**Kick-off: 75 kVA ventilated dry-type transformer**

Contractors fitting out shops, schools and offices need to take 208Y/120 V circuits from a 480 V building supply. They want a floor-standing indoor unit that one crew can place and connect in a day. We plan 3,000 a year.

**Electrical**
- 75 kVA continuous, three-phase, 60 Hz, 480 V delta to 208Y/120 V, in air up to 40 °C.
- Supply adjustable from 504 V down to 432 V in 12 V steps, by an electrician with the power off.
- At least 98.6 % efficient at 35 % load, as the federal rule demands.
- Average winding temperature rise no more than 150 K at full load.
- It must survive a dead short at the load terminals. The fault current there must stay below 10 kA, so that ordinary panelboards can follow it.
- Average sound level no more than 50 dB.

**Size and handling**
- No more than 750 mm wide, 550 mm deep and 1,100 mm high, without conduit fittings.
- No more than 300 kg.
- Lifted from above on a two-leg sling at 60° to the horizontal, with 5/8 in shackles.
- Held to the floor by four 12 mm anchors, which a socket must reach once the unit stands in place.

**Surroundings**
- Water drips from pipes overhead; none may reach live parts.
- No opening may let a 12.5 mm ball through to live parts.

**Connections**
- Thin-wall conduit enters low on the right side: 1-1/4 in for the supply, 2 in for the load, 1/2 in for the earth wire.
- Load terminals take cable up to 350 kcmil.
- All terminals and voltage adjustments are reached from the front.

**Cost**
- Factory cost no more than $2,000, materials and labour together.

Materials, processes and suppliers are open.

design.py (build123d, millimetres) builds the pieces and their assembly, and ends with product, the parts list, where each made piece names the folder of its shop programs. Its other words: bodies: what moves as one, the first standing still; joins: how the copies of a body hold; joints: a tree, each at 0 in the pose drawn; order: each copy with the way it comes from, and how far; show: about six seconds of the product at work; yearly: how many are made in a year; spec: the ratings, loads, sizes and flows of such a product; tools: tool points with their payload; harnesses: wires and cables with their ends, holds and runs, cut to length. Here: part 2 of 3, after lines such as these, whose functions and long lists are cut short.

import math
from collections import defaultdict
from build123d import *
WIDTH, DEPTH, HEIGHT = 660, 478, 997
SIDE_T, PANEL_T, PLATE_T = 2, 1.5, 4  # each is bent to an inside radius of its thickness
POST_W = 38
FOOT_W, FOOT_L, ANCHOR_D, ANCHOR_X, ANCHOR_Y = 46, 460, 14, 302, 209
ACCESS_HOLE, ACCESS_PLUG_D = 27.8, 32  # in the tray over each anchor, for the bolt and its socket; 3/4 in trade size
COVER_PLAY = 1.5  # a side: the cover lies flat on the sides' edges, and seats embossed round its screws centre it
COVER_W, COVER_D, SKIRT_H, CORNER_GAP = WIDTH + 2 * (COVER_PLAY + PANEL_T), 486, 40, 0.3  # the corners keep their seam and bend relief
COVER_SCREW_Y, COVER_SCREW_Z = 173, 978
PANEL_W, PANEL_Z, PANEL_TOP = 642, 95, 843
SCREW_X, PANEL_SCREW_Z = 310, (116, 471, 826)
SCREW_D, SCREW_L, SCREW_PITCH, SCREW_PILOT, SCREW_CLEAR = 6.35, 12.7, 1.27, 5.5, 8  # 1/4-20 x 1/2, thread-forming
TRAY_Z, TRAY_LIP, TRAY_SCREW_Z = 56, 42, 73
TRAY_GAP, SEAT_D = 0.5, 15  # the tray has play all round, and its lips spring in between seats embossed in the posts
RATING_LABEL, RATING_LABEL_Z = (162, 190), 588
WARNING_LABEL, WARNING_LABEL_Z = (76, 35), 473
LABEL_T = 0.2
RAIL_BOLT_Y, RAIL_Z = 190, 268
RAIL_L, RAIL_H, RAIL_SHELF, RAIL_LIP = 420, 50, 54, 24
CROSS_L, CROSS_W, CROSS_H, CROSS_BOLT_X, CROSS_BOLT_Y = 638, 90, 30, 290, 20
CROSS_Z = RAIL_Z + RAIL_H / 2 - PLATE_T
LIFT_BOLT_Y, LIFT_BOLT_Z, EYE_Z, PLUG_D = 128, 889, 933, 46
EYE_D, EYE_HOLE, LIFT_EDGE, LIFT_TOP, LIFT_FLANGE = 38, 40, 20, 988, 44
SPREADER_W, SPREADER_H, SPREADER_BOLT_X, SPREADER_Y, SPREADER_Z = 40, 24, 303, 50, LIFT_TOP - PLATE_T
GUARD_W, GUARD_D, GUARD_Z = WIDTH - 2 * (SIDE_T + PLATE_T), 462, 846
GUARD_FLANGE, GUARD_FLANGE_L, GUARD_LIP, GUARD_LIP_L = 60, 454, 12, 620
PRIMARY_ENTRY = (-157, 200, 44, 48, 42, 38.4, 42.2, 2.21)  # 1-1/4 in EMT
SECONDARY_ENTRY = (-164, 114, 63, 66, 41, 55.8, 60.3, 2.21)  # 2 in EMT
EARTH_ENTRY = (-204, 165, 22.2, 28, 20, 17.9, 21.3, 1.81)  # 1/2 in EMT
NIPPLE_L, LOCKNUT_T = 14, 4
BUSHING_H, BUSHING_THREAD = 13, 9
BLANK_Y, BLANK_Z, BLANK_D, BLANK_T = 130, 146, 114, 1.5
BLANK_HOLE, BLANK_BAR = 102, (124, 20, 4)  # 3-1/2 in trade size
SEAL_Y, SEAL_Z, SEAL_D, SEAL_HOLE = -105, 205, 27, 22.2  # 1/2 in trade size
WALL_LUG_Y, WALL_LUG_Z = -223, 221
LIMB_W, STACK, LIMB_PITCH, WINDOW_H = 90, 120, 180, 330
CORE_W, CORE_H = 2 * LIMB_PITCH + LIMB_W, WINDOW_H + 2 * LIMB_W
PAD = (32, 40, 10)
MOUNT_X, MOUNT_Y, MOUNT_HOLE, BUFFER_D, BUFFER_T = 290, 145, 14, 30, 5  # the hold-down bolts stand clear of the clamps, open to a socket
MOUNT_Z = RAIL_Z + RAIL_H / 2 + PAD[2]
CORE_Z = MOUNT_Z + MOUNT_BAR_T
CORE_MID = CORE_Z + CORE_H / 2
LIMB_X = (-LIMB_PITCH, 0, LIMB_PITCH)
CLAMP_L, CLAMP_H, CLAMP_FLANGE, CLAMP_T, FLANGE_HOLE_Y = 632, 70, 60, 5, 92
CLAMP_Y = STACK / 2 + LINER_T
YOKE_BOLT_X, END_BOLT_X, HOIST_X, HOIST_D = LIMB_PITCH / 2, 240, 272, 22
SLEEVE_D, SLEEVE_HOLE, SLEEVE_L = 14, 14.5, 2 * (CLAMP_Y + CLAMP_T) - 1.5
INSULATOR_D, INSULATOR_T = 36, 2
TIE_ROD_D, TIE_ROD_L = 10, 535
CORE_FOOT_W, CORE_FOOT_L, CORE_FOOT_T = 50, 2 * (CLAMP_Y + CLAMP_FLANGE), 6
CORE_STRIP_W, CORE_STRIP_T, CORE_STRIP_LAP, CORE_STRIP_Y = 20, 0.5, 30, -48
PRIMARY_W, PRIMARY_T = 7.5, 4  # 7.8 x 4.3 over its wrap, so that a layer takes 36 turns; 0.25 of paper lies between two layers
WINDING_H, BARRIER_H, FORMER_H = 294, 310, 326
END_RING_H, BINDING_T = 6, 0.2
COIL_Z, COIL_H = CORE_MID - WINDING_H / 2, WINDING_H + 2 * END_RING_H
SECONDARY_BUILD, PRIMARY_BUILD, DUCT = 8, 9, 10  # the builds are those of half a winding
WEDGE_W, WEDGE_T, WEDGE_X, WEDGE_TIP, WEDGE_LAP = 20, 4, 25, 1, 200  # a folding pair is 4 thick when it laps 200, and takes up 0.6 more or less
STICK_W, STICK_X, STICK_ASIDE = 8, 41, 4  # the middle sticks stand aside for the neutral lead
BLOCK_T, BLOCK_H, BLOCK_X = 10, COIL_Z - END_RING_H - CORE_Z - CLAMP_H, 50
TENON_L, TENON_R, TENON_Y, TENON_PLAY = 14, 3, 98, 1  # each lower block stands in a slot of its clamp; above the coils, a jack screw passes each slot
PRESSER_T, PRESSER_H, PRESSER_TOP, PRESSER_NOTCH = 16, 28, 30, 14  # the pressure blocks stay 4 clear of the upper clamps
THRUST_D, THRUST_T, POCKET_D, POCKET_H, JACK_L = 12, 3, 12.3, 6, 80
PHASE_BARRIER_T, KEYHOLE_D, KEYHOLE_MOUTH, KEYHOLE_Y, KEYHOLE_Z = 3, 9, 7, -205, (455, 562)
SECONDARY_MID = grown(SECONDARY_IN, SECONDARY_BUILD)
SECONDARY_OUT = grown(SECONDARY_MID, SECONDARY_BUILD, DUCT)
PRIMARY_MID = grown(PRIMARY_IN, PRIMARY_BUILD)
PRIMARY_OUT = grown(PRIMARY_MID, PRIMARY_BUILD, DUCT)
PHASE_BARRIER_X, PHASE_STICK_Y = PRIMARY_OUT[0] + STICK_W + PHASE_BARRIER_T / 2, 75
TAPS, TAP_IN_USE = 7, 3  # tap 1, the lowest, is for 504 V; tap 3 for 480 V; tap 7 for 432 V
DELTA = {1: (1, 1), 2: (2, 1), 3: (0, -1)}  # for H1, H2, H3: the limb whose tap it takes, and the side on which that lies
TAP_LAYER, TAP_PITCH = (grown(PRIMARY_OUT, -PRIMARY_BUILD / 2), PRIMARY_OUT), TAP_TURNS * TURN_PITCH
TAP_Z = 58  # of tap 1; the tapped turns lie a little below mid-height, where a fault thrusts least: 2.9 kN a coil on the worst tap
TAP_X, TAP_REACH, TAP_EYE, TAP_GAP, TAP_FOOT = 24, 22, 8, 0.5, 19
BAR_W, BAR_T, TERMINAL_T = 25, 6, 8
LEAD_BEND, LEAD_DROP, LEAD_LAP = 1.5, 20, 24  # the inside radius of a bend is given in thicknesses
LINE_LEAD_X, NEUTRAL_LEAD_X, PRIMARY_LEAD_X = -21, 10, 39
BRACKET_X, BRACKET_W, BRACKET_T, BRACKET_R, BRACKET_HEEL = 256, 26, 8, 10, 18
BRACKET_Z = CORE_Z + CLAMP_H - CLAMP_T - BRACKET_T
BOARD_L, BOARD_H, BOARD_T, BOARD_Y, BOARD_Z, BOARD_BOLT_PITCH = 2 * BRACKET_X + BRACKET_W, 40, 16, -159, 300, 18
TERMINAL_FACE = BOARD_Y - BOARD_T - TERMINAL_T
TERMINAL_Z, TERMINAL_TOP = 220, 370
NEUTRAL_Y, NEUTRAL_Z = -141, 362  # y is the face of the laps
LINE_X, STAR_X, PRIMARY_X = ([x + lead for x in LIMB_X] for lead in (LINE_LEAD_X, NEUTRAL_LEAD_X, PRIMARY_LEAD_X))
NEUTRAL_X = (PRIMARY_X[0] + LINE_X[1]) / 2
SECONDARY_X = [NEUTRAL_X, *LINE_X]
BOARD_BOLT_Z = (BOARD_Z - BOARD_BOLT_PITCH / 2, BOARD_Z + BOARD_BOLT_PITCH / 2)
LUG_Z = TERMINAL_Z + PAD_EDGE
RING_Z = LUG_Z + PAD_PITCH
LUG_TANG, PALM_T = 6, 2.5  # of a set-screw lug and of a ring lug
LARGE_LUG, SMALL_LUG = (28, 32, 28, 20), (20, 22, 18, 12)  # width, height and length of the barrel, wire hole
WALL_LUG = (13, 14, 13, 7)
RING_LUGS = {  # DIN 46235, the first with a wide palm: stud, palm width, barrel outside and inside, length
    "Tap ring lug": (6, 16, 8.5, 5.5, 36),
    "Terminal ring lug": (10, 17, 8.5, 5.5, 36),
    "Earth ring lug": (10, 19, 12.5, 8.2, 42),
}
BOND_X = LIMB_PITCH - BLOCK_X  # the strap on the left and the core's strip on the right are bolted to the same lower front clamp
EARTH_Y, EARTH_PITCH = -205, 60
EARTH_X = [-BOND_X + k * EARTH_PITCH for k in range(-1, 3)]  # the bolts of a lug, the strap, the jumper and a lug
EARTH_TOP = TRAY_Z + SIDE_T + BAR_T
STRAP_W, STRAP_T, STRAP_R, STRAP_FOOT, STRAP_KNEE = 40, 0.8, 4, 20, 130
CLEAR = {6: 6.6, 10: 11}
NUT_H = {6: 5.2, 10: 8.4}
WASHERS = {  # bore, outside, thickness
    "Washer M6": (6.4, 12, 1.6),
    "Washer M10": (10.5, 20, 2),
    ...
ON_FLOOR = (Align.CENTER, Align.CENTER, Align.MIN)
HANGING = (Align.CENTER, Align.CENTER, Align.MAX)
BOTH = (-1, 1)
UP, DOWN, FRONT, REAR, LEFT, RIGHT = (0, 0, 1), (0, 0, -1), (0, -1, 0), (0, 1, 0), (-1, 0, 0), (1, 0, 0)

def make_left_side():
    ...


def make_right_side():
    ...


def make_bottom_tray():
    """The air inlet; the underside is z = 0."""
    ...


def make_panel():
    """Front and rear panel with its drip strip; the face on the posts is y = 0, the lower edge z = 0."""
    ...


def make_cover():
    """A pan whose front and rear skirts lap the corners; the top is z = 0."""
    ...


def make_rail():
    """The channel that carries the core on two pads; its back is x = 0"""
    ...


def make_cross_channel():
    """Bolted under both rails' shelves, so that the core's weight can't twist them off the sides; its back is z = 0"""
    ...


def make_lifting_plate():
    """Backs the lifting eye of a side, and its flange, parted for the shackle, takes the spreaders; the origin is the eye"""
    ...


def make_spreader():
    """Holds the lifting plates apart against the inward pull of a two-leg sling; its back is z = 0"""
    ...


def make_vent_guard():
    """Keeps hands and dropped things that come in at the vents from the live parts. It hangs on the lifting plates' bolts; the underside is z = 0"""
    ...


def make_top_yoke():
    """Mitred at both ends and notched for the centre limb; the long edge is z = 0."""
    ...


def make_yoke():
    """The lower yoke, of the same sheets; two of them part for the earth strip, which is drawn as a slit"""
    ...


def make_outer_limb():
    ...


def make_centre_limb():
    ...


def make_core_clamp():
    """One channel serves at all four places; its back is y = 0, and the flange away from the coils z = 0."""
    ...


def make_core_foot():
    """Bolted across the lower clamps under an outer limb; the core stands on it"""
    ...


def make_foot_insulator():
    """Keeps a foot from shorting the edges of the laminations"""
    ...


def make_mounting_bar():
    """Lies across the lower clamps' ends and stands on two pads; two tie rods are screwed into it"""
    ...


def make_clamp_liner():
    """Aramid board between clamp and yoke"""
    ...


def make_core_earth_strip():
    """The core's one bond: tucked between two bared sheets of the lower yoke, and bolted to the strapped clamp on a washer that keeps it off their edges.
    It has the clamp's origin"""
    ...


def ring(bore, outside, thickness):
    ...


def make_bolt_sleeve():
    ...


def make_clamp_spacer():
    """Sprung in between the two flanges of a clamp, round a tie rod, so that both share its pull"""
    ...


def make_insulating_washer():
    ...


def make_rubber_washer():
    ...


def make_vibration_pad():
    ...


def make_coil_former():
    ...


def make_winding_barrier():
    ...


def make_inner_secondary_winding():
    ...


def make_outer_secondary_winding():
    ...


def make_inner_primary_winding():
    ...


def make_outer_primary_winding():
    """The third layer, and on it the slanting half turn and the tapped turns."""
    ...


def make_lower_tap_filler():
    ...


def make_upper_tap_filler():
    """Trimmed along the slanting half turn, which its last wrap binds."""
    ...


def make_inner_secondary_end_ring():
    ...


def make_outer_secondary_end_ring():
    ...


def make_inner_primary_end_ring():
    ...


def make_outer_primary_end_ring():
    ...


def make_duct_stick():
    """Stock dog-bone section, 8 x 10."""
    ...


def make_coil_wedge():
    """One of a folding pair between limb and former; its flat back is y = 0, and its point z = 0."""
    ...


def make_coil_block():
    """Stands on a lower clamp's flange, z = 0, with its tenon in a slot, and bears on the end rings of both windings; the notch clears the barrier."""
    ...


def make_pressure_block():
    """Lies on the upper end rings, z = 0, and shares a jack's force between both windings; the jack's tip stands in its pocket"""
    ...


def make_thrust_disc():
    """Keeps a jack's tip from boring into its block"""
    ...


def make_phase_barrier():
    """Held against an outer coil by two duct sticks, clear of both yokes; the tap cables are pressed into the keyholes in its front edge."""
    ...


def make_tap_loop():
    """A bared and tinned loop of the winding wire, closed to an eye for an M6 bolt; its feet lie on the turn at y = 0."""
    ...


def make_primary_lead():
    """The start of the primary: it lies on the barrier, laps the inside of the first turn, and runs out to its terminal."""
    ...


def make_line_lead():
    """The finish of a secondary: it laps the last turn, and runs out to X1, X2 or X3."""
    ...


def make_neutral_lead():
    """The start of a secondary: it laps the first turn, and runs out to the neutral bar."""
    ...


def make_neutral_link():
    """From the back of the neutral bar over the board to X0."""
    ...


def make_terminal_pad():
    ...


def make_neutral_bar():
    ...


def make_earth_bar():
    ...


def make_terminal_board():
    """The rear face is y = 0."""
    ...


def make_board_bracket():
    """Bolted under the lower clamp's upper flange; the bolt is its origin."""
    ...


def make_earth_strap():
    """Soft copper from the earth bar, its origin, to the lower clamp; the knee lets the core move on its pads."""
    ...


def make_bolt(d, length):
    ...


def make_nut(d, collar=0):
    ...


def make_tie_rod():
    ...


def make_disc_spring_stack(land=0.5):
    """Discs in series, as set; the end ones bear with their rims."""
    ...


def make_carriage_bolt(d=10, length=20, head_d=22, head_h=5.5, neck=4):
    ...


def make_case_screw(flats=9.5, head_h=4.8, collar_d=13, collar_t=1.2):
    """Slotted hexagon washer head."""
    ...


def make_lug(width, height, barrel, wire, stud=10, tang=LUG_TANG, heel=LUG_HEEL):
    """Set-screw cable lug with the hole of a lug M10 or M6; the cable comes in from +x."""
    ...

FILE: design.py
def make_ring_lug(stud, width, barrel, bore, length):
    """Tubular crimp lug; the cable leaves toward +x."""
    neck, throat = 1.2 * stud, length - 20
    with BuildPart() as lug:
        with BuildSketch():
            Circle(width / 2)
            Rectangle(neck, width, align=(Align.MIN, Align.CENTER))
            Circle(WASHERS[f"Washer M{stud}"][0] / 2, mode=Mode.SUBTRACT)
        extrude(amount=PALM_T)
        with BuildSketch():
            Polygon((neck, -width / 2), (throat + 2, -barrel / 4), (throat + 2, barrel / 4), (neck, width / 2), align=None)
        extrude(amount=PALM_T)
        with BuildSketch(Plane.YZ.offset(throat)):
            with Locations((0, barrel / 2 + 0.2)):
                Circle(barrel / 2)
        extrude(amount=length - throat)
        with Locations(Location((length, 0, barrel / 2 + 0.2), (0, 90, 0))):
            Hole(bore / 2, length - throat - 3)
    return lug.part


def nipple_d(entry):
    """The thread of a conduit connector."""
    return entry[6]


def throat_d(entry):
    """The bore of a conduit connector behind the conduit's stop."""
    return entry[5] - 3


def make_connector(entry, screws, pad_w=11, pad_h=1.5, head_d=8, head_h=3):
    """Set-screw connector for thin-wall conduit; its shoulder is z = 0, and its screws point to +x."""
    outside, length, socket, nipple = entry[3] / 2, entry[4], entry[5] / 2 + 0.5, nipple_d(entry) / 2
    throat, pitch = throat_d(entry) / 2, length / (screws + 1)
    crest = Plane((outside + pad_h, 0, length / 2), x_dir=UP, z_dir=RIGHT)
    with BuildPart() as connector:
        with BuildSketch(Plane.XZ) as section:
            Polygon((throat, -NIPPLE_L), (nipple, -NIPPLE_L), (nipple, 0), (outside, 0), (outside, length), (socket, length), (socket, 4), (throat, 4), align=None)
            chamfer(section.vertices().group_by(Axis.Y)[-1], 1)
            fillet(section.vertices().group_by(Axis.Y)[0].sort_by(Axis.X)[0], 1.5)
        revolve(axis=Axis.Z)
        with BuildSketch(crest):
            RectangleRounded(pad_w + (screws - 1) * pitch, pad_w, 3)
        extrude(amount=socket - outside - pad_h)
        with Locations(crest), GridLocations(pitch, 0, screws, 1):
            Cylinder(head_d / 2, head_h, align=ON_FLOOR)
            with Locations((0, 0, head_h)):
                Box(head_d, 1.2, head_h, mode=Mode.SUBTRACT)
    return connector.part


def make_locknut(entry):
    """Conduit locknut, notched for a punch."""
    rim = nipple_d(entry) / 2 + 6
    with BuildPart() as nut:
        with BuildSketch():
            Circle(rim)
            Circle(nipple_d(entry) / 2, mode=Mode.SUBTRACT)
            with PolarLocations(rim + 1, 8):
                Circle(3, mode=Mode.SUBTRACT)
        extrude(amount=LOCKNUT_T)
    return nut.part


def make_bushing(entry, wall=3, rib=1.2):
    """Ribbed insulating bushing, screwed on behind the locknut; its round lip keeps the cables off the connector's edge."""
    nipple, throat = nipple_d(entry) / 2, throat_d(entry) / 2
    with BuildPart() as bushing:
        with BuildSketch(Plane.XZ) as section:
            Polygon((nipple, 0), (nipple + wall, 0), (nipple + wall, BUSHING_H), (throat, BUSHING_H), (throat, BUSHING_THREAD), (nipple, BUSHING_THREAD), align=None)
            fillet(section.vertices().group_by(Axis.Y)[-1], wall)
        revolve(axis=Axis.Z)
        with PolarLocations(nipple + wall, 12, start_angle=15):
            Cylinder(rib, BUSHING_THREAD, align=ON_FLOOR)
    return bushing.part


def make_snap_plug(head_d, crown, hole, grip):
    """Sheet steel hole plug with eight barbed prongs; the underside of its head is z = 0."""
    r, wall = hole / 2, 0.6
    with BuildPart() as plug:
        with BuildSketch(Plane.XZ):
            with BuildLine():
                Polyline((0, crown), (0, 0), (r - wall, 0), (r - wall, -grip - 3), (r - 0.2, -grip - 3), (r + 0.5, -grip - 0.5), (r + 0.5, -grip), (r, -grip), (r, 0), (head_d / 2, 0), (head_d / 2, crown / 2))
                TangentArc((0, crown), (head_d / 2, crown / 2), tangent=(1, 0))
            make_face()
        revolve(axis=Axis.Z)
        with PolarLocations(r, 8):
            Box(4, hole / 8, grip + 3, align=HANGING, mode=Mode.SUBTRACT)
    return plug.part


def make_hole_blank(bead_w=9, bead_h=4):
    """The disc of a bar-and-screw hole seal, with a bead round its rim and a pilot for the hole."""
    r, pilot = BLANK_D / 2, BLANK_HOLE / 2 - 0.3
    with BuildPart() as blank:
        with BuildSketch(Plane.XZ):
            with BuildLine():
                Polyline((r - bead_w, BLANK_T), (CLEAR[6] / 2, BLANK_T), (CLEAR[6] / 2, 0), (pilot - BLANK_T, 0), (pilot - BLANK_T, -BLANK_T), (pilot, -BLANK_T), (pilot, 0), (r, 0), (r, BLANK_T))
                ThreePointArc((r, BLANK_T), (r - bead_w / 2, bead_h), (r - bead_w, BLANK_T))
            make_face()
        revolve(axis=Axis.Z)
    return blank.part


def make_blank_bar():
    with BuildPart() as bar:
        Box(*BLANK_BAR, align=ON_FLOOR)
        Cylinder(BLANK_BAR[1] / 2 - 2, SIDE_T, align=HANGING)  # the boss that the disc is drawn against
        Hole(3)
    return bar.part


def make_pan_screw(length):
    """M6, with a cross recess."""
    with BuildPart() as screw:
        Cylinder(6, 4.6, align=ON_FLOOR)
        fillet(screw.edges().sort_by(Axis.Z)[-1], 2.4)
        Cylinder(3, length, align=HANGING)
        chamfer(screw.edges().sort_by(Axis.Z)[0], 0.6)
        with BuildSketch(Plane.XY.offset(4.6)):
            Rectangle(6, 1.2)
            Rectangle(1.2, 6)
        extrude(amount=-2.5, mode=Mode.SUBTRACT)
    return screw.part


def make_label(width, height):
    with BuildPart() as label:
        with BuildSketch(Plane.XZ):
            RectangleRounded(width, height, 2)
        extrude(amount=LABEL_T)
    return label.part


# ======== Places of the copies, in the order of assembly

AT = defaultdict(list)
JOINS, CABLE_ENDS = [], {}


def copy(piece, place):
    """Places one more copy of a piece, and gives its name."""
    AT[piece].append(place)
    return f"{piece}-{len(AT[piece])}"


def facing(point, way, shift=0):
    """The place at point, moved by shift along way, whose z axis is way."""
    return Plane(Vector(point) + Vector(way) * shift, x_dir=REAR if way[0] else RIGHT, z_dir=way).location


def against(way):
    return tuple(-v for v in way)


def put(copies, way, travel, *further):
    """A step of the order: the copies come from way, and before that along the further moves."""
    step = {"put": [copies] if isinstance(copies, str) else list(copies)}
    if further:
        return {**step, "path": [[v * travel for v in way], *map(list, further)]}
    return {**step, "from": list(way), "travel": travel}


def wound(*copies):
    """A step of the order for wire or insulation that is wound on where it lies."""
    return {"put": list(copies), "in_place": "wound"}


def laced(*copies):
    """A step of the order for core sheets that are laid in a packet at a time."""
    return {"put": list(copies), "in_place": "laced"}


def join(how, first, *others):
    """In core and coils, glue is the varnish in which the whole unit is dipped and baked, with its pads and taps masked"""
    JOINS.extend([first, other, how] for other in others)


def stacked(points, way, washers, last, travel=20, via=()):
    """Steps that lay washers, and then a bolt or nut, on the face at each point; the face looks along way."""
    steps, rise = [], 0
    for piece in (*washers, last):
        steps.append(put([copy(piece, facing(point, way, rise)) for point in points], way, travel if piece == last else 25, *via))
        rise += WASHERS[piece][2] if piece in WASHERS else 0
    return steps


def bolted(points, way, grip, d, length, under_head=None, under_nut=None, nut=None, head_via=(), nut_via=()):
    """Steps for a bolt at each point, its head toward way: by rule a plain washer under the head and a conical one under the nut."""
    far = [Vector(point) - Vector(way) * grip for point in points]
    return [
        *stacked(points, way, under_head or [f"Washer M{d}"], f"Bolt M{d}x{length}", length + 1, head_via),
        *stacked(far, against(way), under_nut or [f"Conical washer M{d}"], nut or f"Nut M{d}", via=nut_via),
    ]


def carriage_bolted(s, y, z, behind=PLATE_T):
    """Steps for a pair of carriage bolts through side s and what lies behind it."""
    outside = [(s * WIDTH / 2, k * y, z) for k in BOTH]
    inside = [(s * (WIDTH / 2 - SIDE_T - behind), k * y, z) for k in BOTH]
    from_above = [(-s * 60, 0, 0), (0, 0, HEIGHT + 20 - z)]
    return [*stacked(outside, (s, 0, 0), [], "Carriage bolt", 25), *stacked(inside, (-s, 0, 0), ["Conical washer M10"], "Nut M10", via=from_above)]


def ring_lug(end, piece, point, face, out, via=()):
    """The step that lays a crimp lug on a face, its barrel toward out; the barrel's mouth is the cable end of that name."""
    # The lugs are crimped on their cable at the bench and go in with it; the order bolts them on before the cable comes
    stud, _, barrel, _, length = RING_LUGS[piece]
    seat = Plane(point, x_dir=out, z_dir=face)
    lug = copy(piece, seat.location)
    CABLE_ENDS[end] = {"on": lug, "drawn": lug, "by": f"ring M{stud}", "at": list(seat.from_local_coords((length, 0, barrel / 2))), "out": list(seat.x_dir)}
    return put(lug, face, 20, *via)


def tap_at(x, tap):
    """The foot of a tap, counted from 1, on the coil at x."""
    return Vector(x + (TAP_X if tap % 2 else -TAP_X), -PRIMARY_OUT[1], COIL_Z + TAP_Z + (tap - 1) * TAP_PITCH)


def coil_steps(x):
    """One coil, wound layer over layer on its former. Each lead is TIG-welded to the bared wire off the coil, dressed flush, and laid with its turn."""
    origin = Pos(x, 0, COIL_Z)
    former, barrier = copy("Coil former", origin), copy("Winding barrier", origin)
    steps = [{"put": [former]}]

    def wind(half, under, lead=None, way=FRONT):
        winding = copy(f"{half} winding", origin)
        rings = [copy(f"{half} end ring", origin * Pos(0, 0, z)) for z in (-END_RING_H, WINDING_H)]
        join("glue", winding, under, *rings)
        wire = winding
        if lead:
            join("weld", winding, lead)
            steps.append({"group": f"wire of {winding}", "steps": [{"put": [winding]}, put(lead, way, 30)]})
            wire = f"@wire of {winding}"
        steps.extend([wound(wire), wound(*rings)])
        return winding

    def duct(winding, layer):
        rows = [[copy("Duct stick", origin * Pos(u, s * (layer[1] + DUCT / 2), -END_RING_H)) for u in (-STICK_X, -STICK_ASIDE, STICK_X)] for s in BOTH]
        join("glue", winding, *rows[0], *rows[1])
        steps.extend([put(rows[0], FRONT, 30), put(rows[1], REAR, 30)])

    neutral, line, start = (copy(piece, origin * Pos(u, 0)) for piece, u in (("Neutral lead", NEUTRAL_LEAD_X), ("Line lead", LINE_LEAD_X), ("Primary lead", PRIMARY_LEAD_X)))
    taps = [copy("Tap loop", Pos(tap_at(x, k + 1))) for k in range(TAPS)]
    winding = wind("Inner secondary", former, neutral)
    duct(winding, SECONDARY_MID)
    winding = wind("Outer secondary", winding, line)
    duct(winding, SECONDARY_OUT)
    join("glue", winding, barrier)
    steps.append(wound(barrier))
    winding = wind("Inner primary", barrier, start, DOWN)
    duct(winding, PRIMARY_MID)
    winding, fillers = wind("Outer primary", winding), [copy(f"{end} tap filler", origin) for end in ("Lower", "Upper")]
    join("weld", winding, *taps)
    join("glue", winding, *fillers)
    return [*steps, put(taps, FRONT, 30), wound(*fillers)]  # each tap is welded to the bared wire before its turn is laid


def clamp_set(yoke, place):
    """What clamps the yoke at place: steps that lay its liners and make up its two clamps, the clamps' groups, the sleeves' step, and the four bolts' steps.
    Nothing but the yoke and its liners lies between the clamps, so that each bolt's 3 kN squeezes the laps."""
    z = (place * Pos(0, 0, CLAMP_H / 2)).position.Z
    ready, clamps = [], []
    for way, angle in ((FRONT, 0), (REAR, 180)):
        face = place * Rot(0, 0, angle) * Pos(0, -CLAMP_Y)
        liner, clamp = copy("Clamp liner", face), copy("Core clamp", face)
        spacers = [copy("Clamp spacer", face * Pos(s * MOUNT_X, CLAMP_Y - FLANGE_HOLE_Y, CLAMP_T)) for s in BOTH]
        join("glue", yoke, liner)
        group = f"clamp {len(AT['Core clamp'])}"
        ready += [put(liner, way, 20), {"group": group, "steps": [{"put": [clamp]}, put(spacers, way, CLAMP_FLANGE)]}]
        clamps.append(f"@{group}")
    sleeves = put([copy("Bolt sleeve", facing((s * YOKE_BOLT_X, SLEEVE_L / 2, z), FRONT)) for s in BOTH], REAR, SLEEVE_L + CLAMP_FLANGE)
    web, large = CLAMP_Y + CLAMP_T, ["Large washer M10"]
    bolts = []
    for x, length, washers in ((YOKE_BOLT_X, 160, ["Insulating washer", *large]), (END_BOLT_X, 150, large)):
        bolts += bolted([(s * x, web, z) for s in BOTH], REAR, 2 * web, 10, length, washers, [*washers, "Conical washer M10"])
    return ready, clamps, sleeves, bolts


def block_steps():
    """The twelve blocks on which the coils stand."""
    steps = []
    for angle in (0, 180):
        row = []
        for n, x in enumerate(LIMB_X):
            pair = [copy("Coil block", Pos(x, 0, CORE_Z) * Rot(0, 0, angle) * Pos(s * BLOCK_X, TENON_Y, CLAMP_H)) for s in BOTH]
            join("glue", f"Outer primary end ring-{2 * n + 1}", *pair)
            row += pair
        steps.append(put(row, UP, 120))
    return steps


def jack_steps():
    """Twelve pressure blocks, each under a sprung jack screw that slides in its clamp. They go in after the bake, so that no varnish locks them.
    The screw is held while its nut is run up against the springs to their set height, and a second nut locks it.
    The tie rods are drawn to 3.5 kN each in step with the jacks, so that they take the reaction off the top yoke."""
    face, flange = COIL_Z + WINDING_H + END_RING_H, CORE_Z + CORE_H - CLAMP_T
    floor, steps = PRESSER_H - POCKET_H, []
    for k, angle in ((-1, 180), (1, 0)):
        way, row = (0, k, 0), []
        for n, x in enumerate(LIMB_X):
            for s in BOTH:
                row.append((x + s * BLOCK_X, k * TENON_Y))
                seat = Pos(*row[-1], face) * Rot(0, 0, angle)
                block, disc = copy("Pressure block", seat), copy("Thrust disc", seat * Pos(0, 0, floor))
                join("glue", block, disc, f"Outer primary end ring-{2 * n + 2}")  # bedded in air-drying varnish
                steps += [{"group": f"shod {block}", "steps": [{"put": [block]}, put(disc, UP, 20)]}, put(f"@shod {block}", UP, 3, (0, k * 160, 0))]
        springs = stacked([(x, y, flange) for x, y in row], DOWN, ["Disc spring stack", "Large washer M10"], "Nut M10")
        locks = stacked([(x, y, AT["Nut M10"][-1].position.Z - NUT_H[10]) for x, y in row], DOWN, [], "Nut M10")
        steps += [put(step["put"], way, 140) for step in springs + locks]
        steps += stacked([(x, y, face + floor + THRUST_T + JACK_L) for x, y in row], UP, [], f"Bolt M10x{JACK_L}", JACK_L + 20)
    return steps


def foot_steps():
    """The two insulated feet under the lower yoke."""
    top = CORE_Z - INSULATOR_T
    steps = [
        put([copy("Foot insulator", Pos(s * LIMB_PITCH, 0, top)) for s in BOTH], DOWN, 20),
        put([copy("Core foot", Pos(s * LIMB_PITCH, 0, top - CORE_FOOT_T)) for s in BOTH], DOWN, 20),
    ]
    for k in BOTH:
        heads = [(s * LIMB_PITCH, k * FLANGE_HOLE_Y, top - CORE_FOOT_T) for s in BOTH]
        steps += bolted(heads, DOWN, CORE_FOOT_T + INSULATOR_T + CLAMP_T, 10, 30, nut_via=[(0, k * 80, 0)])
    return steps


def wedge_pairs(x):
    """The four wedges that are taped to the limb at x, point up, and the four that are driven down over them and cut off flush."""
    seats = [Pos(x, 0, CORE_MID) * Rot(0, 0, angle) * Pos(k * WEDGE_X, STACK / 2) for angle in (0, 180) for k in BOTH]
    poses = (Pos(0, 0, WEDGE_LAP / 2) * Rot(0, 180, 0), Pos(0, WEDGE_T, -WEDGE_LAP / 2) * Rot(0, 0, 180))
    return [[copy("Coil wedge", seat * pose) for seat in seats] for pose in poses]


def core_steps():
    """The core with its feet, coils, clamps and tie rods."""
    top = CORE_Z + CORE_H
    low, high = Pos(0, 0, CORE_Z), Pos(0, 0, top) * Rot(0, 180, 0)
    lower, upper = copy("Yoke", low), copy("Top yoke", high)
    limbs = [
        copy("Outer limb", Pos(LIMB_X[0], 0, CORE_MID) * Rot(0, 0, 180)),
        copy("Centre limb", Pos(0, 0, CORE_MID)),
        copy("Outer limb", Pos(LIMB_X[2], 0, CORE_MID)),
    ]
    sheets = [copy("Phase barrier", Pos(s * PHASE_BARRIER_X, 0, CORE_MID)) for s in BOTH]
    rods = [(s * MOUNT_X, k * FLANGE_HOLE_Y) for k in BOTH for s in BOTH]
    for yoke in (lower, upper):
        join("glue", yoke, *limbs)  # the varnish runs into the clamped laps
    ready, clamps, sleeves, bolts = clamp_set(lower, low)
    seat = WASHERS["Washer M10"][2] + CORE_STRIP_T
    steps = [
        {"put": [lower]}, laced(*limbs), *ready, put(clamps[0], FRONT, 80), put(clamps[1], REAR, 80),
        put(copy("Washer M10", facing((BOND_X, -TENON_Y, CORE_Z), DOWN)), DOWN, 20),
        put(copy("Core earth strip", low * Pos(BOND_X, -CLAMP_Y)), DOWN, 40),
        sleeves, *bolts,
        *bolted([(BOND_X, -TENON_Y, CORE_Z - seat)], DOWN, seat + CLAMP_T, 10, 25, nut_via=[(0, -80, 0)]),
        *foot_steps(),
        put([copy("Board bracket", Pos(s * BRACKET_X, -FLANGE_HOLE_Y, BRACKET_Z)) for s in BOTH], FRONT, 80),
        *bolted([(s * BRACKET_X, -FLANGE_HOLE_Y, CORE_Z + CLAMP_H) for s in BOTH], UP, CLAMP_T + BRACKET_T, 10, 30, nut_via=[(0, -43, 0), (0, 0, -90)]),
        # A nut on each tie rod locks lower clamp and mounting bar together
        put([copy("Mounting bar", Pos(s * MOUNT_X, 0, MOUNT_Z)) for s in BOTH], DOWN, 30),
        put([copy("Tie rod", Pos(x, y, MOUNT_Z + TIE_ROD_L)) for x, y in rods], UP, 120),
        *(put(step["put"], UP, TIE_ROD_L) for step in stacked([(x, y, CORE_Z + CLAMP_H) for x, y in rods], UP, ["Conical washer M10"], "Nut M10")),
        *block_steps(),
    ]
    for n, (x, limb) in enumerate(zip(LIMB_X, limbs), 1):
        taped, driven = wedge_pairs(x)
        join("glue", limb, *taped)
        join("glue", f"Coil former-{n}", *driven)
        steps += [put(taped, UP, 420), {"group": f"coil {n}", "steps": coil_steps(x)}, put(f"@coil {n}", UP, 600), put(driven, UP, 420)]
    for s, sheet in zip(BOTH, sheets):
        sticks = [copy("Duct stick", Pos(s * (PRIMARY_OUT[0] + STICK_W / 2), k * PHASE_STICK_Y, COIL_Z - END_RING_H)) for k in BOTH]
        join("glue", sheet, f"Outer primary winding-{2 + s}", *sticks)
        steps += [put(sheet, UP, 420), put(sticks, UP, 420)]

    # Two nuts on each tie rod grip an upper clamp on bare metal: they hold it against the jacks, and bond it to the lower clamps
    ready, clamps, sleeves, bolts = clamp_set(upper, high)
    under, over = (stacked([(x, y, z) for x, y in rods], way, ["Conical washer M10"], "Nut M10") for z, way in ((top - CLAMP_H, DOWN), (top, UP)))
    return [
        *steps, laced(upper), *ready, *(put(step["put"], UP, 120) for step in reversed(under)),
        *(put(clamp, UP, 120) for clamp in clamps), sleeves, *bolts, *over,
    ]


def terminal_steps():
    """Star point and board; then, once the unit is dipped and baked, the jacks, the lugs, and the bolts that take the cables' rings.
    A jig on the brackets holds the pads in the board's stead; the soft leads are dressed onto bar and pads and TIG-welded where they fall, so that no hole has to meet a coil."""
    face, row = TERMINAL_FACE, SECONDARY_X + PRIMARY_X
    eyes = [tap_at(x, TAP_IN_USE) + (0, -TAP_REACH, -PRIMARY_W / 2) for x in LIMB_X]
    pads = [copy("Terminal pad", Plane((x, BOARD_Y - BOARD_T, TERMINAL_Z), x_dir=UP, z_dir=FRONT).location) for x in row]
    lugs = [copy("Large lug" if x in SECONDARY_X else "Small lug", Plane((x, face, LUG_Z), x_dir=DOWN, z_dir=FRONT).location) for x in row]
    bar, link = copy("Neutral bar", facing((STAR_X[0] - BAR_W / 2, NEUTRAL_Y, NEUTRAL_Z), FRONT)), copy("Neutral link", Pos(NEUTRAL_X, 0, COIL_Z))
    join("weld", bar, link, *(f"Neutral lead-{n}" for n in DELTA))
    for pad, lead in zip(pads, [link, *(f"{piece}-{n}" for piece in ("Line lead", "Primary lead") for n in DELTA)]):
        join("weld", pad, lead)
    return [
        {"group": "star point", "steps": [{"put": [bar]}, put(link, UP, 60)]},
        put("@star point", DOWN, 130),
        put(pads, DOWN, 2 * LEAD_LAP),
        put(copy("Terminal board", Pos(0, BOARD_Y, BOARD_Z)), DOWN, 110),
        *bolted([(s * BRACKET_X, BOARD_Y - BOARD_T, z) for s in BOTH for z in BOARD_BOLT_Z], FRONT, BRACKET_T + BOARD_T, 6, 35),
        *bolted([(x, face, z) for x in row for z in BOARD_BOLT_Z], FRONT, TERMINAL_T + BOARD_T, 6, 35),
        *jack_steps(),
        put(lugs, FRONT, 40),
        *bolted([(x, face - LUG_TANG, LUG_Z) for x in LINE_X + PRIMARY_X], FRONT, LUG_TANG + TERMINAL_T, 10, 30),
        ring_lug("X0", "Earth ring lug", (NEUTRAL_X, face + TERMINAL_T, LUG_Z), REAR, DOWN),
        *bolted([(NEUTRAL_X, face - LUG_TANG, LUG_Z)], FRONT, LUG_TANG + TERMINAL_T + PALM_T, 10, 35),
        *(ring_lug(f"H{n}", "Terminal ring lug", (x, face, RING_Z), FRONT, (DELTA[n][1], 0, 1)) for n, x in enumerate(PRIMARY_X, 1)),
        *bolted([(x, face + TERMINAL_T, RING_Z) for x in PRIMARY_X], REAR, TERMINAL_T + PALM_T, 10, 25),
        *(ring_lug(f"tap of H{n}", "Tap ring lug", eyes[coil] + (0, 0, PRIMARY_W), UP, (-4, -3, 0)) for n, (coil, _) in DELTA.items()),
        *bolted(eyes, DOWN, PRIMARY_W + PALM_T, 6, 25, ["Large washer M6"]),  # 2.5 N m, with joint compound: wide palm and washer press the soft eye with 15 MPa
    ]


def cradle_steps(sides):
    """The two rails on their cross channel."""
    steps = [{"put": [copy("Cross channel", Pos(0, 0, CROSS_Z))]}]
    for s in BOTH:
        under = [Vector(s * CROSS_BOLT_X, k * CROSS_BOLT_Y, CROSS_Z - PLATE_T) for k in BOTH]
        steps += [
            put(copy("Rail", sides[s] * Pos(-SIDE_T, 0, RAIL_Z)), (s, 0, 0), RAIL_SHELF),
            *stacked([point + (0, 0, 2 * PLATE_T) for point in under], UP, [], "Carriage bolt", 25),
            *stacked(under, DOWN, ["Conical washer M10"], "Nut M10", via=[(0, 0, -RAIL_H)]),
        ]
    return steps


def base_steps():
    """Sides, tray with its plugs, cradle, pads, earth bar and earth strap."""
    sides = {-1: Pos(-WIDTH / 2, 0) * Rot(0, 0, 180), 1: Pos(WIDTH / 2, 0)}
    steps = [
        {"put": [copy("Left side", sides[-1])]},
        put(copy("Bottom tray", Pos(0, 0, TRAY_Z)), RIGHT, 60),
        {"group": "cradle", "steps": cradle_steps(sides)},
        put("@cradle", RIGHT, 60),
        *carriage_bolted(-1, RAIL_BOLT_Y, RAIL_Z),
        put(copy("Right side", sides[1]), RIGHT, 60),
        *carriage_bolted(1, RAIL_BOLT_Y, RAIL_Z),
    ]
    for k in BOTH:
        steps += stacked([(s * SCREW_X, k * (DEPTH / 2 - TRAY_GAP), TRAY_SCREW_Z) for s in BOTH], (0, k, 0), [], "Case screw")
    plugs = [copy("Access plug", Pos(s * ANCHOR_X, k * ANCHOR_Y, TRAY_Z + SIDE_T)) for s in BOTH for k in BOTH]
    for plug in plugs:
        join("snap", plug, "Bottom tray-1")
    return [
        *steps,
        *(put(pair, UP, 60, (-s * 100, 0, 0), (0, 0, HEIGHT)) for s, pair in zip(BOTH, (plugs[:2], plugs[2:]))),
        put(copy("Earth bar", Pos(EARTH_X[0] - STRAP_W / 2, EARTH_Y, TRAY_Z + SIDE_T)), UP, 60),
        put([copy("Small lug", Pos(x, EARTH_Y, EARTH_TOP) * Rot(0, 0, 90)) for x in EARTH_X[::3]], UP, 60),
        *bolted([(x, EARTH_Y, TRAY_Z) for x in EARTH_X[::3]], DOWN, SIDE_T + BAR_T + LUG_TANG, 10, 30),
        ring_lug("earth bar", "Earth ring lug", (EARTH_X[2], EARTH_Y, EARTH_TOP), UP, REAR),
        *bolted([(EARTH_X[2], EARTH_Y, TRAY_Z)], DOWN, SIDE_T + BAR_T + PALM_T, 10, 30),
        put(copy("Earth strap", Pos(EARTH_X[1], EARTH_Y, EARTH_TOP)), UP, TRAY_LIP, (0, -200, 0)),
        *bolted([(EARTH_X[1], EARTH_Y, TRAY_Z)], DOWN, SIDE_T + BAR_T + STRAP_T, 10, 30),
        put([copy("Vibration pad", Pos(s * MOUNT_X, k * MOUNT_Y, MOUNT_Z - PAD[2])) for s in BOTH for k in BOTH], UP, 720),
    ]


def mounting_steps():
    """Hold-down bolts, which touch the mounting bars only through rubber; the earth strap's upper bolt."""
    steps = []
    for s in BOTH:
        for k in BOTH:
            under_shelf = (s * MOUNT_X, k * MOUNT_Y, CROSS_Z)
            below, above = [(-s * 40, 0, -110), (0, k * 250, 0)], [(0, 0, HEIGHT - CORE_Z)]
            steps += bolted([under_shelf], DOWN, CORE_Z - CROSS_Z, 10, 50, None, ["Rubber washer", "Large washer M10"], "Lock nut M10", below, above)
    under_board = [(40, 0, 0), (0, 0, -170), (0, -200, 0)]
    return [*steps, *bolted([(-BOND_X, -TENON_Y, CORE_Z - STRAP_T)], DOWN, STRAP_T + CLAMP_T, 10, 25, head_via=under_board, nut_via=[(0, -36, 0), *under_board])]


def lifting_steps():
    """The lifting plates and their spreaders go in as one frame, with the vent guard between them; plugs close the eyes."""
    spreaders = [copy("Spreader", Pos(0, k * SPREADER_Y, SPREADER_Z)) for k in BOTH]
    plates = [copy("Lifting plate", Plane((s * (WIDTH / 2 - SIDE_T), 0, EYE_Z), x_dir=(0, -s, 0), z_dir=(-s, 0, 0)).location) for s in BOTH]
    corners = [(s * SPREADER_BOLT_X, k * SPREADER_Y) for s in BOTH for k in BOTH]
    frame = [
        {"put": plates[:1]}, put(spreaders, RIGHT, 60), put(plates[1], RIGHT, 60),
        *stacked([(x, y, LIFT_TOP) for x, y in corners], UP, [], "Carriage bolt", 25),
        *stacked([(x, y, SPREADER_Z - SIDE_T) for x, y in corners], DOWN, ["Conical washer M10"], "Nut M10", via=[(0, 0, -100)]),
        put(copy("Vent guard", Pos(0, 0, GUARD_Z)), DOWN, GUARD_FLANGE),
    ]
    steps = [{"group": "lifting frame", "steps": frame}, put("@lifting frame", UP, 170)]
    for s, plate in zip(BOTH, plates):
        plug = copy("Eye plug", facing((s * WIDTH / 2, 0, EYE_Z), (s, 0, 0)))
        join("snap", plug, plate)
        steps += [*carriage_bolted(s, LIFT_BOLT_Y, LIFT_BOLT_Z, PLATE_T + PANEL_T), put(plug, (s, 0, 0), 20)]
    return steps


def fitting_steps():
    """What the installer has put in the right side."""
    x, steps = WIDTH / 2, []
    for name, entry, screw_angle in (("Primary", PRIMARY_ENTRY, 155), ("Secondary", SECONDARY_ENTRY, 105), ("Earth", EARTH_ENTRY, 235)):
        y, z = entry[:2]
        steps += [put(copy(f"{name} connector", facing((x, y, z), RIGHT) * Rot(0, 0, screw_angle)), RIGHT, 30)]
        past_post = (LEFT, POST_W + 10, (0, -150, BLANK_Z + 40 - z))
        steps += [put(copy(f"{name} locknut", facing((x - SIDE_T, y, z), LEFT)), *past_post)]
        if entry != EARTH_ENTRY:  # the bare earth wire needs no bushing
            steps += [put(copy(f"{name} bushing", facing((x - SIDE_T, y, z), LEFT, LOCKNUT_T)), *past_post)]
    seal = copy("Knockout seal", facing((x, SEAL_Y, SEAL_Z), RIGHT))
    join("snap", seal, "Right side-1")
    return [
        *steps,
        put(seal, RIGHT, 20),
        *stacked([(x, BLANK_Y, BLANK_Z)], RIGHT, [], "Hole blank"),
        *stacked([(x - SIDE_T, BLANK_Y, BLANK_Z)], LEFT, [], "Blank bar", POST_W + 10),
        *stacked([(x + BLANK_T, BLANK_Y, BLANK_Z)], RIGHT, [], "Blank screw"),
        put(copy("Wall lug", Plane((x - SIDE_T, WALL_LUG_Y, WALL_LUG_Z), x_dir=DOWN, z_dir=LEFT).location), LEFT, 50),
        *stacked([(x, WALL_LUG_Y, WALL_LUG_Z)], RIGHT, [], "Pan screw"),
        *stacked([(x - SIDE_T - LUG_TANG / 2, WALL_LUG_Y, WALL_LUG_Z)], LEFT, ["Conical washer M6"], "Nut M6", via=[(-POST_W, 0, 0), (0, -60, 0)]),
    ]


LIDS = {}  # name: its copies, the way it comes off, how far, and its screws


def closing_steps():
    """Panels, labels and cover."""
    steps = []
    for name, k, angle in (("front panel", -1, 0), ("rear panel", 1, 180)):
        way = (0, k, 0)
        panel = copy("Panel", Pos(0, k * DEPTH / 2, PANEL_Z) * Rot(0, 0, angle))
        screws = [copy("Case screw", facing((s * SCREW_X, k * DEPTH / 2, z), way, PANEL_T)) for z in PANEL_SCREW_Z for s in BOTH]
        LIDS[name] = ([panel], way, 750, screws)
        steps += [put(panel, way, 80), put(screws, way, 20)]
    labels = [copy(piece, Pos(0, -DEPTH / 2 - PANEL_T, z)) for piece, z in (("Rating label", RATING_LABEL_Z), ("Warning label", WARNING_LABEL_Z))]
    join("glue", "Panel-1", *labels)
    LIDS["front panel"][0].extend(labels)
    cover = copy("Cover", Pos(0, 0, HEIGHT))
    left, right = ([copy("Case screw", facing((s * (COVER_W / 2 - COVER_PLAY), k * COVER_SCREW_Y, COVER_SCREW_Z), (s, 0, 0))) for k in BOTH] for s in BOTH)
    LIDS["cover"] = ([cover], UP, 250, left + right)
    return [*steps, put(labels, FRONT, 20), put(cover, UP, 60), put(left, LEFT, 20), put(right, RIGHT, 20)]


ORDER = [
    {"group": "core and coils", "steps": [*core_steps(), *terminal_steps()]},
    *base_steps(),
    put("@core and coils", UP, 800),
    *mounting_steps(),
    *lifting_steps(),
    *fitting_steps(),
    *closing_steps(),
]

# ======== What comes off: each lid, once its screws are out
# A screw that is out is laid aside; its joint ends just clear of the thread

BODIES, JOINTS, UNSCREWED = {"case": []}, [], {}

for lid, (copies, way, travel, screws) in LIDS.items():
    UNSCREWED[lid] = {f"{lid} screw {n}": 360 * (round(SCREW_L / SCREW_PITCH) + 1) for n in range(1, len(screws) + 1)}
    seats = [Plane(AT["Case screw"][int(screw.rpartition("-")[2]) - 1]) for screw in screws]
    BODIES[lid] = copies
    JOINTS.append({"name": lid, "type": "slide", "on": "case", "moves": lid, "at": list(seats[0].origin), "axis": list(way), "range": [0, travel], "comes_out": True, "lifts_off": way == UP, "after": UNSCREWED[lid]})
    for (name, turns), screw, seat in zip(UNSCREWED[lid].items(), screws, seats):
        BODIES[name] = [screw]
        JOINTS.append({"name": name, "type": "screw", "on": "case", "moves": name, "at": list(seat.origin), "axis": list(seat.z_dir), "pitch": SCREW_PITCH, "range": [0, turns], "comes_out": True})
ALL_UNSCREWED = {name: turns for screws in UNSCREWED.values() for name, turns in screws.items()}

# ======== Cables
# Supply: 480 V, 90 A from an outside breaker to the lugs of H1, H2, H3. Load: 208Y/120 V, 208 A from the lugs of X1, X2, X3, X0.
# Each primary starts at its own H terminal; a tap cable (52 A) leads from its tap to the terminal before it, and closes the delta.
# The tap cables wear glass braid, and the phase barriers' keyholes hold them ahead of all leads, with slack for the other taps.
# The jumper bonds X0 to earth, once; it comes off the earth bar for insulation tests.


def cable(name, net, first, second, runs, *wire, **holds):
    ends = {"a": CABLE_ENDS[first], "b": CABLE_ENDS[second]}
    return {"name": name, "after": "@lifting frame", "ends": ends, "holds": holds, "runs": runs, "wires": [[net, "a.1", "b.1", *wire]]}


def keyhole(barrier, z, along):
    return {"by": f"Phase barrier-{barrier}", "at": [BOTH[barrier - 1] * PHASE_BARRIER_X, KEYHOLE_Y, z], "along": list(along)}


def tap_cable(n, dressed, *hanging, **holds):
    runs = [{"via": via, "cover": "braid", "dressed": via is dressed} for via in (dressed, *hanging)]
    return cable(f"Tap cable H{n}", f"H{n}", f"H{n}", f"tap of H{n}", runs, "16 mm2 silicone 600 V black", 52, **holds)


def short_tap_cable(n):
    """Up from H1 or H2, and through the upper keyhole to the next coil."""
    x = BOTH[n - 1] * PHASE_BARRIER_X
    rising = [[PRIMARY_X[n - 1] + 33, -192, 330], [x - 30, -186, 455], [x - 38, -198, 531]]
    return tap_cable(n, ["a", 305, *rising, "keyhole"], ["keyhole", 125, [x + 35, -196, 518], [x + 58, -188, 512], "b"], keyhole=keyhole(n, KEYHOLE_Z[1], RIGHT))


LONG_RUN = ["a", 225, [186, -192, 330], [175, -203, 410], "right", 190, "left", 260, [-195, -205, 452], [-250, -204, 490], [-226, -200, 531], "b"]
HARNESSES = [
    short_tap_cable(1),
    short_tap_cable(2),
    tap_cable(3, LONG_RUN, right=keyhole(2, KEYHOLE_Z[0], LEFT), left=keyhole(1, KEYHOLE_Z[0], LEFT)),
    cable("Bonding jumper", "PE", "X0", "earth bar", [["a", 170, [-74, -125, 105], "b"]], "35 mm2 flex green-yellow"),
]

if __name__ == "__main__":

    def copies_of(piece, shape):
        return [place * shape for place in AT[piece]]

    assembly = Compound(children=[
        *copies_of("Left side", make_left_side()),  # Left side
        *copies_of("Right side", make_right_side()),  # Right side
        *copies_of("Bottom tray", make_bottom_tray()),  # Bottom tray
        *copies_of("Panel", make_panel()),  # Panel
        *copies_of("Cover", make_cover()),  # Cover
        *copies_of("Rail", make_rail()),  # Rail
        *copies_of("Cross channel", make_cross_channel()),  # Cross channel
        *copies_of("Lifting plate", make_lifting_plate()),  # Lifting plate
        *copies_of("Spreader", make_spreader()),  # Spreader
        *copies_of("Vent guard", make_vent_guard()),  # Vent guard
        *copies_of("Yoke", make_yoke()),  # Yoke
        *copies_of("Top yoke", make_top_yoke()),  # Top yoke
        *copies_of("Outer limb", make_outer_limb()),  # Outer limb
        *copies_of("Centre limb", make_centre_limb()),  # Centre limb
        *copies_of("Core clamp", make_core_clamp()),  # Core clamp
        *copies_of("Core foot", make_core_foot()),  # Core foot
        *copies_of("Foot insulator", make_foot_insulator()),  # Foot insulator
        *copies_of("Clamp liner", make_clamp_liner()),  # Clamp liner
        *copies_of("Mounting bar", make_mounting_bar()),  # Mounting bar
        *copies_of("Core earth strip", make_core_earth_strip()),  # Core earth strip
        *copies_of("Bolt sleeve", make_bolt_sleeve()),  # Bolt sleeve
        *copies_of("Clamp spacer", make_clamp_spacer()),  # Clamp spacer
        *copies_of("Insulating washer", make_insulating_washer()),  # Insulating washer
        *copies_of("Rubber washer", make_rubber_washer()),  # Rubber washer
        *copies_of("Vibration pad", make_vibration_pad()),  # Vibration pad
        *copies_of("Coil former", make_coil_former()),  # Coil former
        *copies_of("Winding barrier", make_winding_barrier()),  # Winding barrier
        *copies_of("Inner secondary winding", make_inner_secondary_winding()),  # Inner secondary winding
        *copies_of("Outer secondary winding", make_outer_secondary_winding()),  # Outer secondary winding
        *copies_of("Inner primary winding", make_inner_primary_winding()),  # Inner primary winding
        *copies_of("Outer primary winding", make_outer_primary_winding()),  # Outer primary winding
        *copies_of("Lower tap filler", make_lower_tap_filler()),  # Lower tap filler
        *copies_of("Upper tap filler", make_upper_tap_filler()),  # Upper tap filler
        *copies_of("Inner secondary end ring", make_inner_secondary_end_ring()),  # Inner secondary end ring
        *copies_of("Outer secondary end ring", make_outer_secondary_end_ring()),  # Outer secondary end ring
        *copies_of("Inner primary end ring", make_inner_primary_end_ring()),  # Inner primary end ring
        *copies_of("Outer primary end ring", make_outer_primary_end_ring()),  # Outer primary end ring
        *copies_of("Duct stick", make_duct_stick()),  # Duct stick
        *copies_of("Coil wedge", make_coil_wedge()),  # Coil wedge
        *copies_of("Coil block", make_coil_block()),  # Coil block
        *copies_of("Pressure block", make_pressure_block()),  # Pressure block
        *copies_of("Thrust disc", make_thrust_disc()),  # Thrust disc
        *copies_of("Phase barrier", make_phase_barrier()),  # Phase barrier
        *copies_of("Tap loop", make_tap_loop()),  # Tap loop
        *copies_of("Primary lead", make_primary_lead()),  # Primary lead
        *copies_of("Line lead", make_line_lead()),  # Line lead
        *copies_of("Neutral lead", make_neutral_lead()),  # Neutral lead
        *copies_of("Neutral link", make_neutral_link()),  # Neutral link
        *copies_of("Terminal pad", make_terminal_pad()),  # Terminal pad
        *copies_of("Neutral bar", make_neutral_bar()),  # Neutral bar
        *copies_of("Earth bar", make_earth_bar()),  # Earth bar
        *copies_of("Terminal board", make_terminal_board()),  # Terminal board
        *copies_of("Board bracket", make_board_bracket()),  # Board bracket
        *copies_of("Earth strap", make_earth_strap()),  # Earth strap
        *copies_of("Large lug", make_lug(*LARGE_LUG)),  # Large lug
        *copies_of("Small lug", make_lug(*SMALL_LUG)),  # Small lug
        *copies_of("Wall lug", make_lug(*WALL_LUG, stud=6, tang=LUG_TANG / 2, heel=0)),  # Wall lug
        *copies_of("Tap ring lug", make_ring_lug(*RING_LUGS["Tap ring lug"])),  # Tap ring lug
        *copies_of("Terminal ring lug", make_ring_lug(*RING_LUGS["Terminal ring lug"])),  # Terminal ring lug
        *copies_of("Earth ring lug", make_ring_lug(*RING_LUGS["Earth ring lug"])),  # Earth ring lug
        *copies_of("Primary connector", make_connector(PRIMARY_ENTRY, 2)),  # Primary connector
        *copies_of("Secondary connector", make_connector(SECONDARY_ENTRY, 2)),  # Secondary connector
        *copies_of("Earth connector", make_connector(EARTH_ENTRY, 1)),  # Earth connector
        *copies_of("Primary locknut", make_locknut(PRIMARY_ENTRY)),  # Primary locknut
        *copies_of("Secondary locknut", make_locknut(SECONDARY_ENTRY)),  # Secondary locknut
        *copies_of("Earth locknut", make_locknut(EARTH_ENTRY)),  # Earth locknut
        *copies_of("Primary bushing", make_bushing(PRIMARY_ENTRY)),  # Primary bushing
        *copies_of("Secondary bushing", make_bushing(SECONDARY_ENTRY)),  # Secondary bushing
        *copies_of("Knockout seal", make_snap_plug(SEAL_D, 1.5, SEAL_HOLE, SIDE_T)),  # Knockout seal
        *copies_of("Access plug", make_snap_plug(ACCESS_PLUG_D, 1.5, ACCESS_HOLE, SIDE_T)),  # Access plug
        *copies_of("Eye plug", make_snap_plug(PLUG_D, 3, EYE_D, SIDE_T + PLATE_T)),  # Eye plug
        *copies_of("Hole blank", make_hole_blank()),  # Hole blank
        *copies_of("Blank bar", make_blank_bar()),  # Blank bar
        *copies_of("Rating label", make_label(*RATING_LABEL)),  # Rating label
        *copies_of("Warning label", make_label(*WARNING_LABEL)),  # Warning label
        *copies_of("Case screw", make_case_screw()),  # Case screw
        *copies_of("Carriage bolt", make_carriage_bolt()),  # Carriage bolt
        *copies_of("Pan screw", make_pan_screw(16)),  # Pan screw
        *copies_of("Blank screw", make_pan_screw(10)),  # Blank screw
        *copies_of("Tie rod", make_tie_rod()),  # Tie rod
        *copies_of("Disc spring stack", make_disc_spring_stack()),  # Disc spring stack
        *copies_of("Bolt M6x25", make_bolt(6, 25)),  # Bolt M6x25
        *copies_of("Bolt M6x35", make_bolt(6, 35)),  # Bolt M6x35
        *copies_of("Bolt M10x25", make_bolt(10, 25)),  # Bolt M10x25
        *copies_of("Bolt M10x30", make_bolt(10, 30)),  # Bolt M10x30
        *copies_of("Bolt M10x35", make_bolt(10, 35)),  # Bolt M10x35
        *copies_of("Bolt M10x50", make_bolt(10, 50)),  # Bolt M10x50
        *copies_of("Bolt M10x80", make_bolt(10, JACK_L)),  # Bolt M10x80
        *copies_of("Bolt M10x150", make_bolt(10, 150)),  # Bolt M10x150
        *copies_of("Bolt M10x160", make_bolt(10, 160)),  # Bolt M10x160
        *copies_of("Nut M6", make_nut(6)),  # Nut M6
        *copies_of("Nut M10", make_nut(10)),  # Nut M10
        *copies_of("Lock nut M10", make_nut(10, collar=3)),  # Lock nut M10
        *copies_of("Washer M6", ring(*WASHERS["Washer M6"])),  # Washer M6
        *copies_of("Washer M10", ring(*WASHERS["Washer M10"])),  # Washer M10
        *copies_of("Conical washer M6", ring(*WASHERS["Conical washer M6"])),  # Conical washer M6
        *copies_of("Conical washer M10", ring(*WASHERS["Conical washer M10"])),  # Conical washer M10
        *copies_of("Large washer M6", ring(*WASHERS["Large washer M6"])),  # Large washer M6
        *copies_of("Large washer M10", ring(*WASHERS["Large washer M10"])),  # Large washer M10
    ])


def made(folder, material, finish, **more):
    return {"folder": folder, "material": material, "finish": finish, **more}


def bought(name, grams, material="mild steel S235", finish="zinc steel", **more):
    return {"bought": name, "material": material, "finish": finish, "grams": grams, **more}


def thread(male, d, pitch, start, end):
    return [{"male": male, "d": d, "pitch": pitch, "from": [0, 0, start], "to": [0, 0, end]}]


CORE_STEEL = "grain-oriented electrical steel"
HOT_GLASS = "pultruded GRP"  # sticks, wedges and blocks are of the same class 220 C stock
CORE_RESIN, COIL_RESIN, RING_RESIN = "#35332f plastic", "#dcc274 plastic", "#cc8c3c plastic"  # the baked varnish, on steel, aramid paper and aramid strip
GREY, VARNISHED, RED_GLASS, ARAMID, TINNED = "#979fa6 paint", "#3a352c paint", "#b5342b plastic", "#d9cfae plastic", "aluminium"

product = {
    "name": "75 kVA dry-type transformer",
    "yearly": 3000,
    "pieces": {
        "Left side": made("left_side", "steel DC01", GREY),
        "Right side": made("right_side", "steel DC01", GREY),
        "Bottom tray": made("bottom_tray", "steel DC01", GREY),
        "Panel": made("panel", "steel DC01", GREY),
        "Cover": made("cover", "steel DC01", GREY),
        "Rail": made("rail", "mild steel S235", GREY),
        "Cross channel": made("cross_channel", "mild steel S235", GREY),
        "Lifting plate": made("lifting_plate", "mild steel S235", GREY),
        "Spreader": made("spreader", "steel DC01", GREY),
        "Vent guard": made("vent_guard", "steel DC01", "black paint"),
        "Yoke": made("yoke", CORE_STEEL, CORE_RESIN),
        "Top yoke": made("top_yoke", CORE_STEEL, CORE_RESIN),
        "Outer limb": made("outer_limb", CORE_STEEL, CORE_RESIN),
        "Centre limb": made("centre_limb", CORE_STEEL, CORE_RESIN),
        "Core clamp": made("core_clamp", "mild steel S235", VARNISHED),
        "Core foot": made("core_foot", "mild steel S235", VARNISHED),
        "Foot insulator": made("foot_insulator", "GPO-3 laminate", RED_GLASS),
        "Clamp liner": made("clamp_liner", "aramid paper", ARAMID),
        "Mounting bar": made("mounting_bar", "mild steel S235", VARNISHED),
        "Core earth strip": made("core_earth_strip", "copper ETP", TINNED),
        "Bolt sleeve": made("bolt_sleeve", "filament-wound GRP", ARAMID),
        "Clamp spacer": made("clamp_spacer", "mild steel S235", "zinc steel"),
        "Insulating washer": made("insulating_washer", "GPO-3 laminate", RED_GLASS),
        "Rubber washer": made("rubber_washer", "rubber CR", "black rubber"),
        "Vibration pad": made("vibration_pad", "rubber CR", "black rubber"),
        "Coil former": made("coil_former", "insulation winding", ARAMID),
        "Winding barrier": made("winding_barrier", "insulation winding", ARAMID),
        "Inner secondary winding": made("inner_secondary_winding", "aluminium winding", COIL_RESIN),
        "Outer secondary winding": made("outer_secondary_winding", "aluminium winding", COIL_RESIN),
        "Inner primary winding": made("inner_primary_winding", "aluminium winding", COIL_RESIN),
        "Outer primary winding": made("outer_primary_winding", "aluminium winding", COIL_RESIN),
        "Lower tap filler": made("lower_tap_filler", "insulation winding", COIL_RESIN),
        "Upper tap filler": made("upper_tap_filler", "insulation winding", COIL_RESIN),
        "Inner secondary end ring": made("inner_secondary_end_ring", "insulation winding", RING_RESIN),
        "Outer secondary end ring": made("outer_secondary_end_ring", "insulation winding", RING_RESIN),
        "Inner primary end ring": made("inner_primary_end_ring", "insulation winding", RING_RESIN),
        "Outer primary end ring": made("outer_primary_end_ring", "insulation winding", RING_RESIN),
        "Duct stick": made("duct_stick", HOT_GLASS, "#e6e2d3 plastic"),
        "Coil wedge": made("coil_wedge", HOT_GLASS, RED_GLASS),
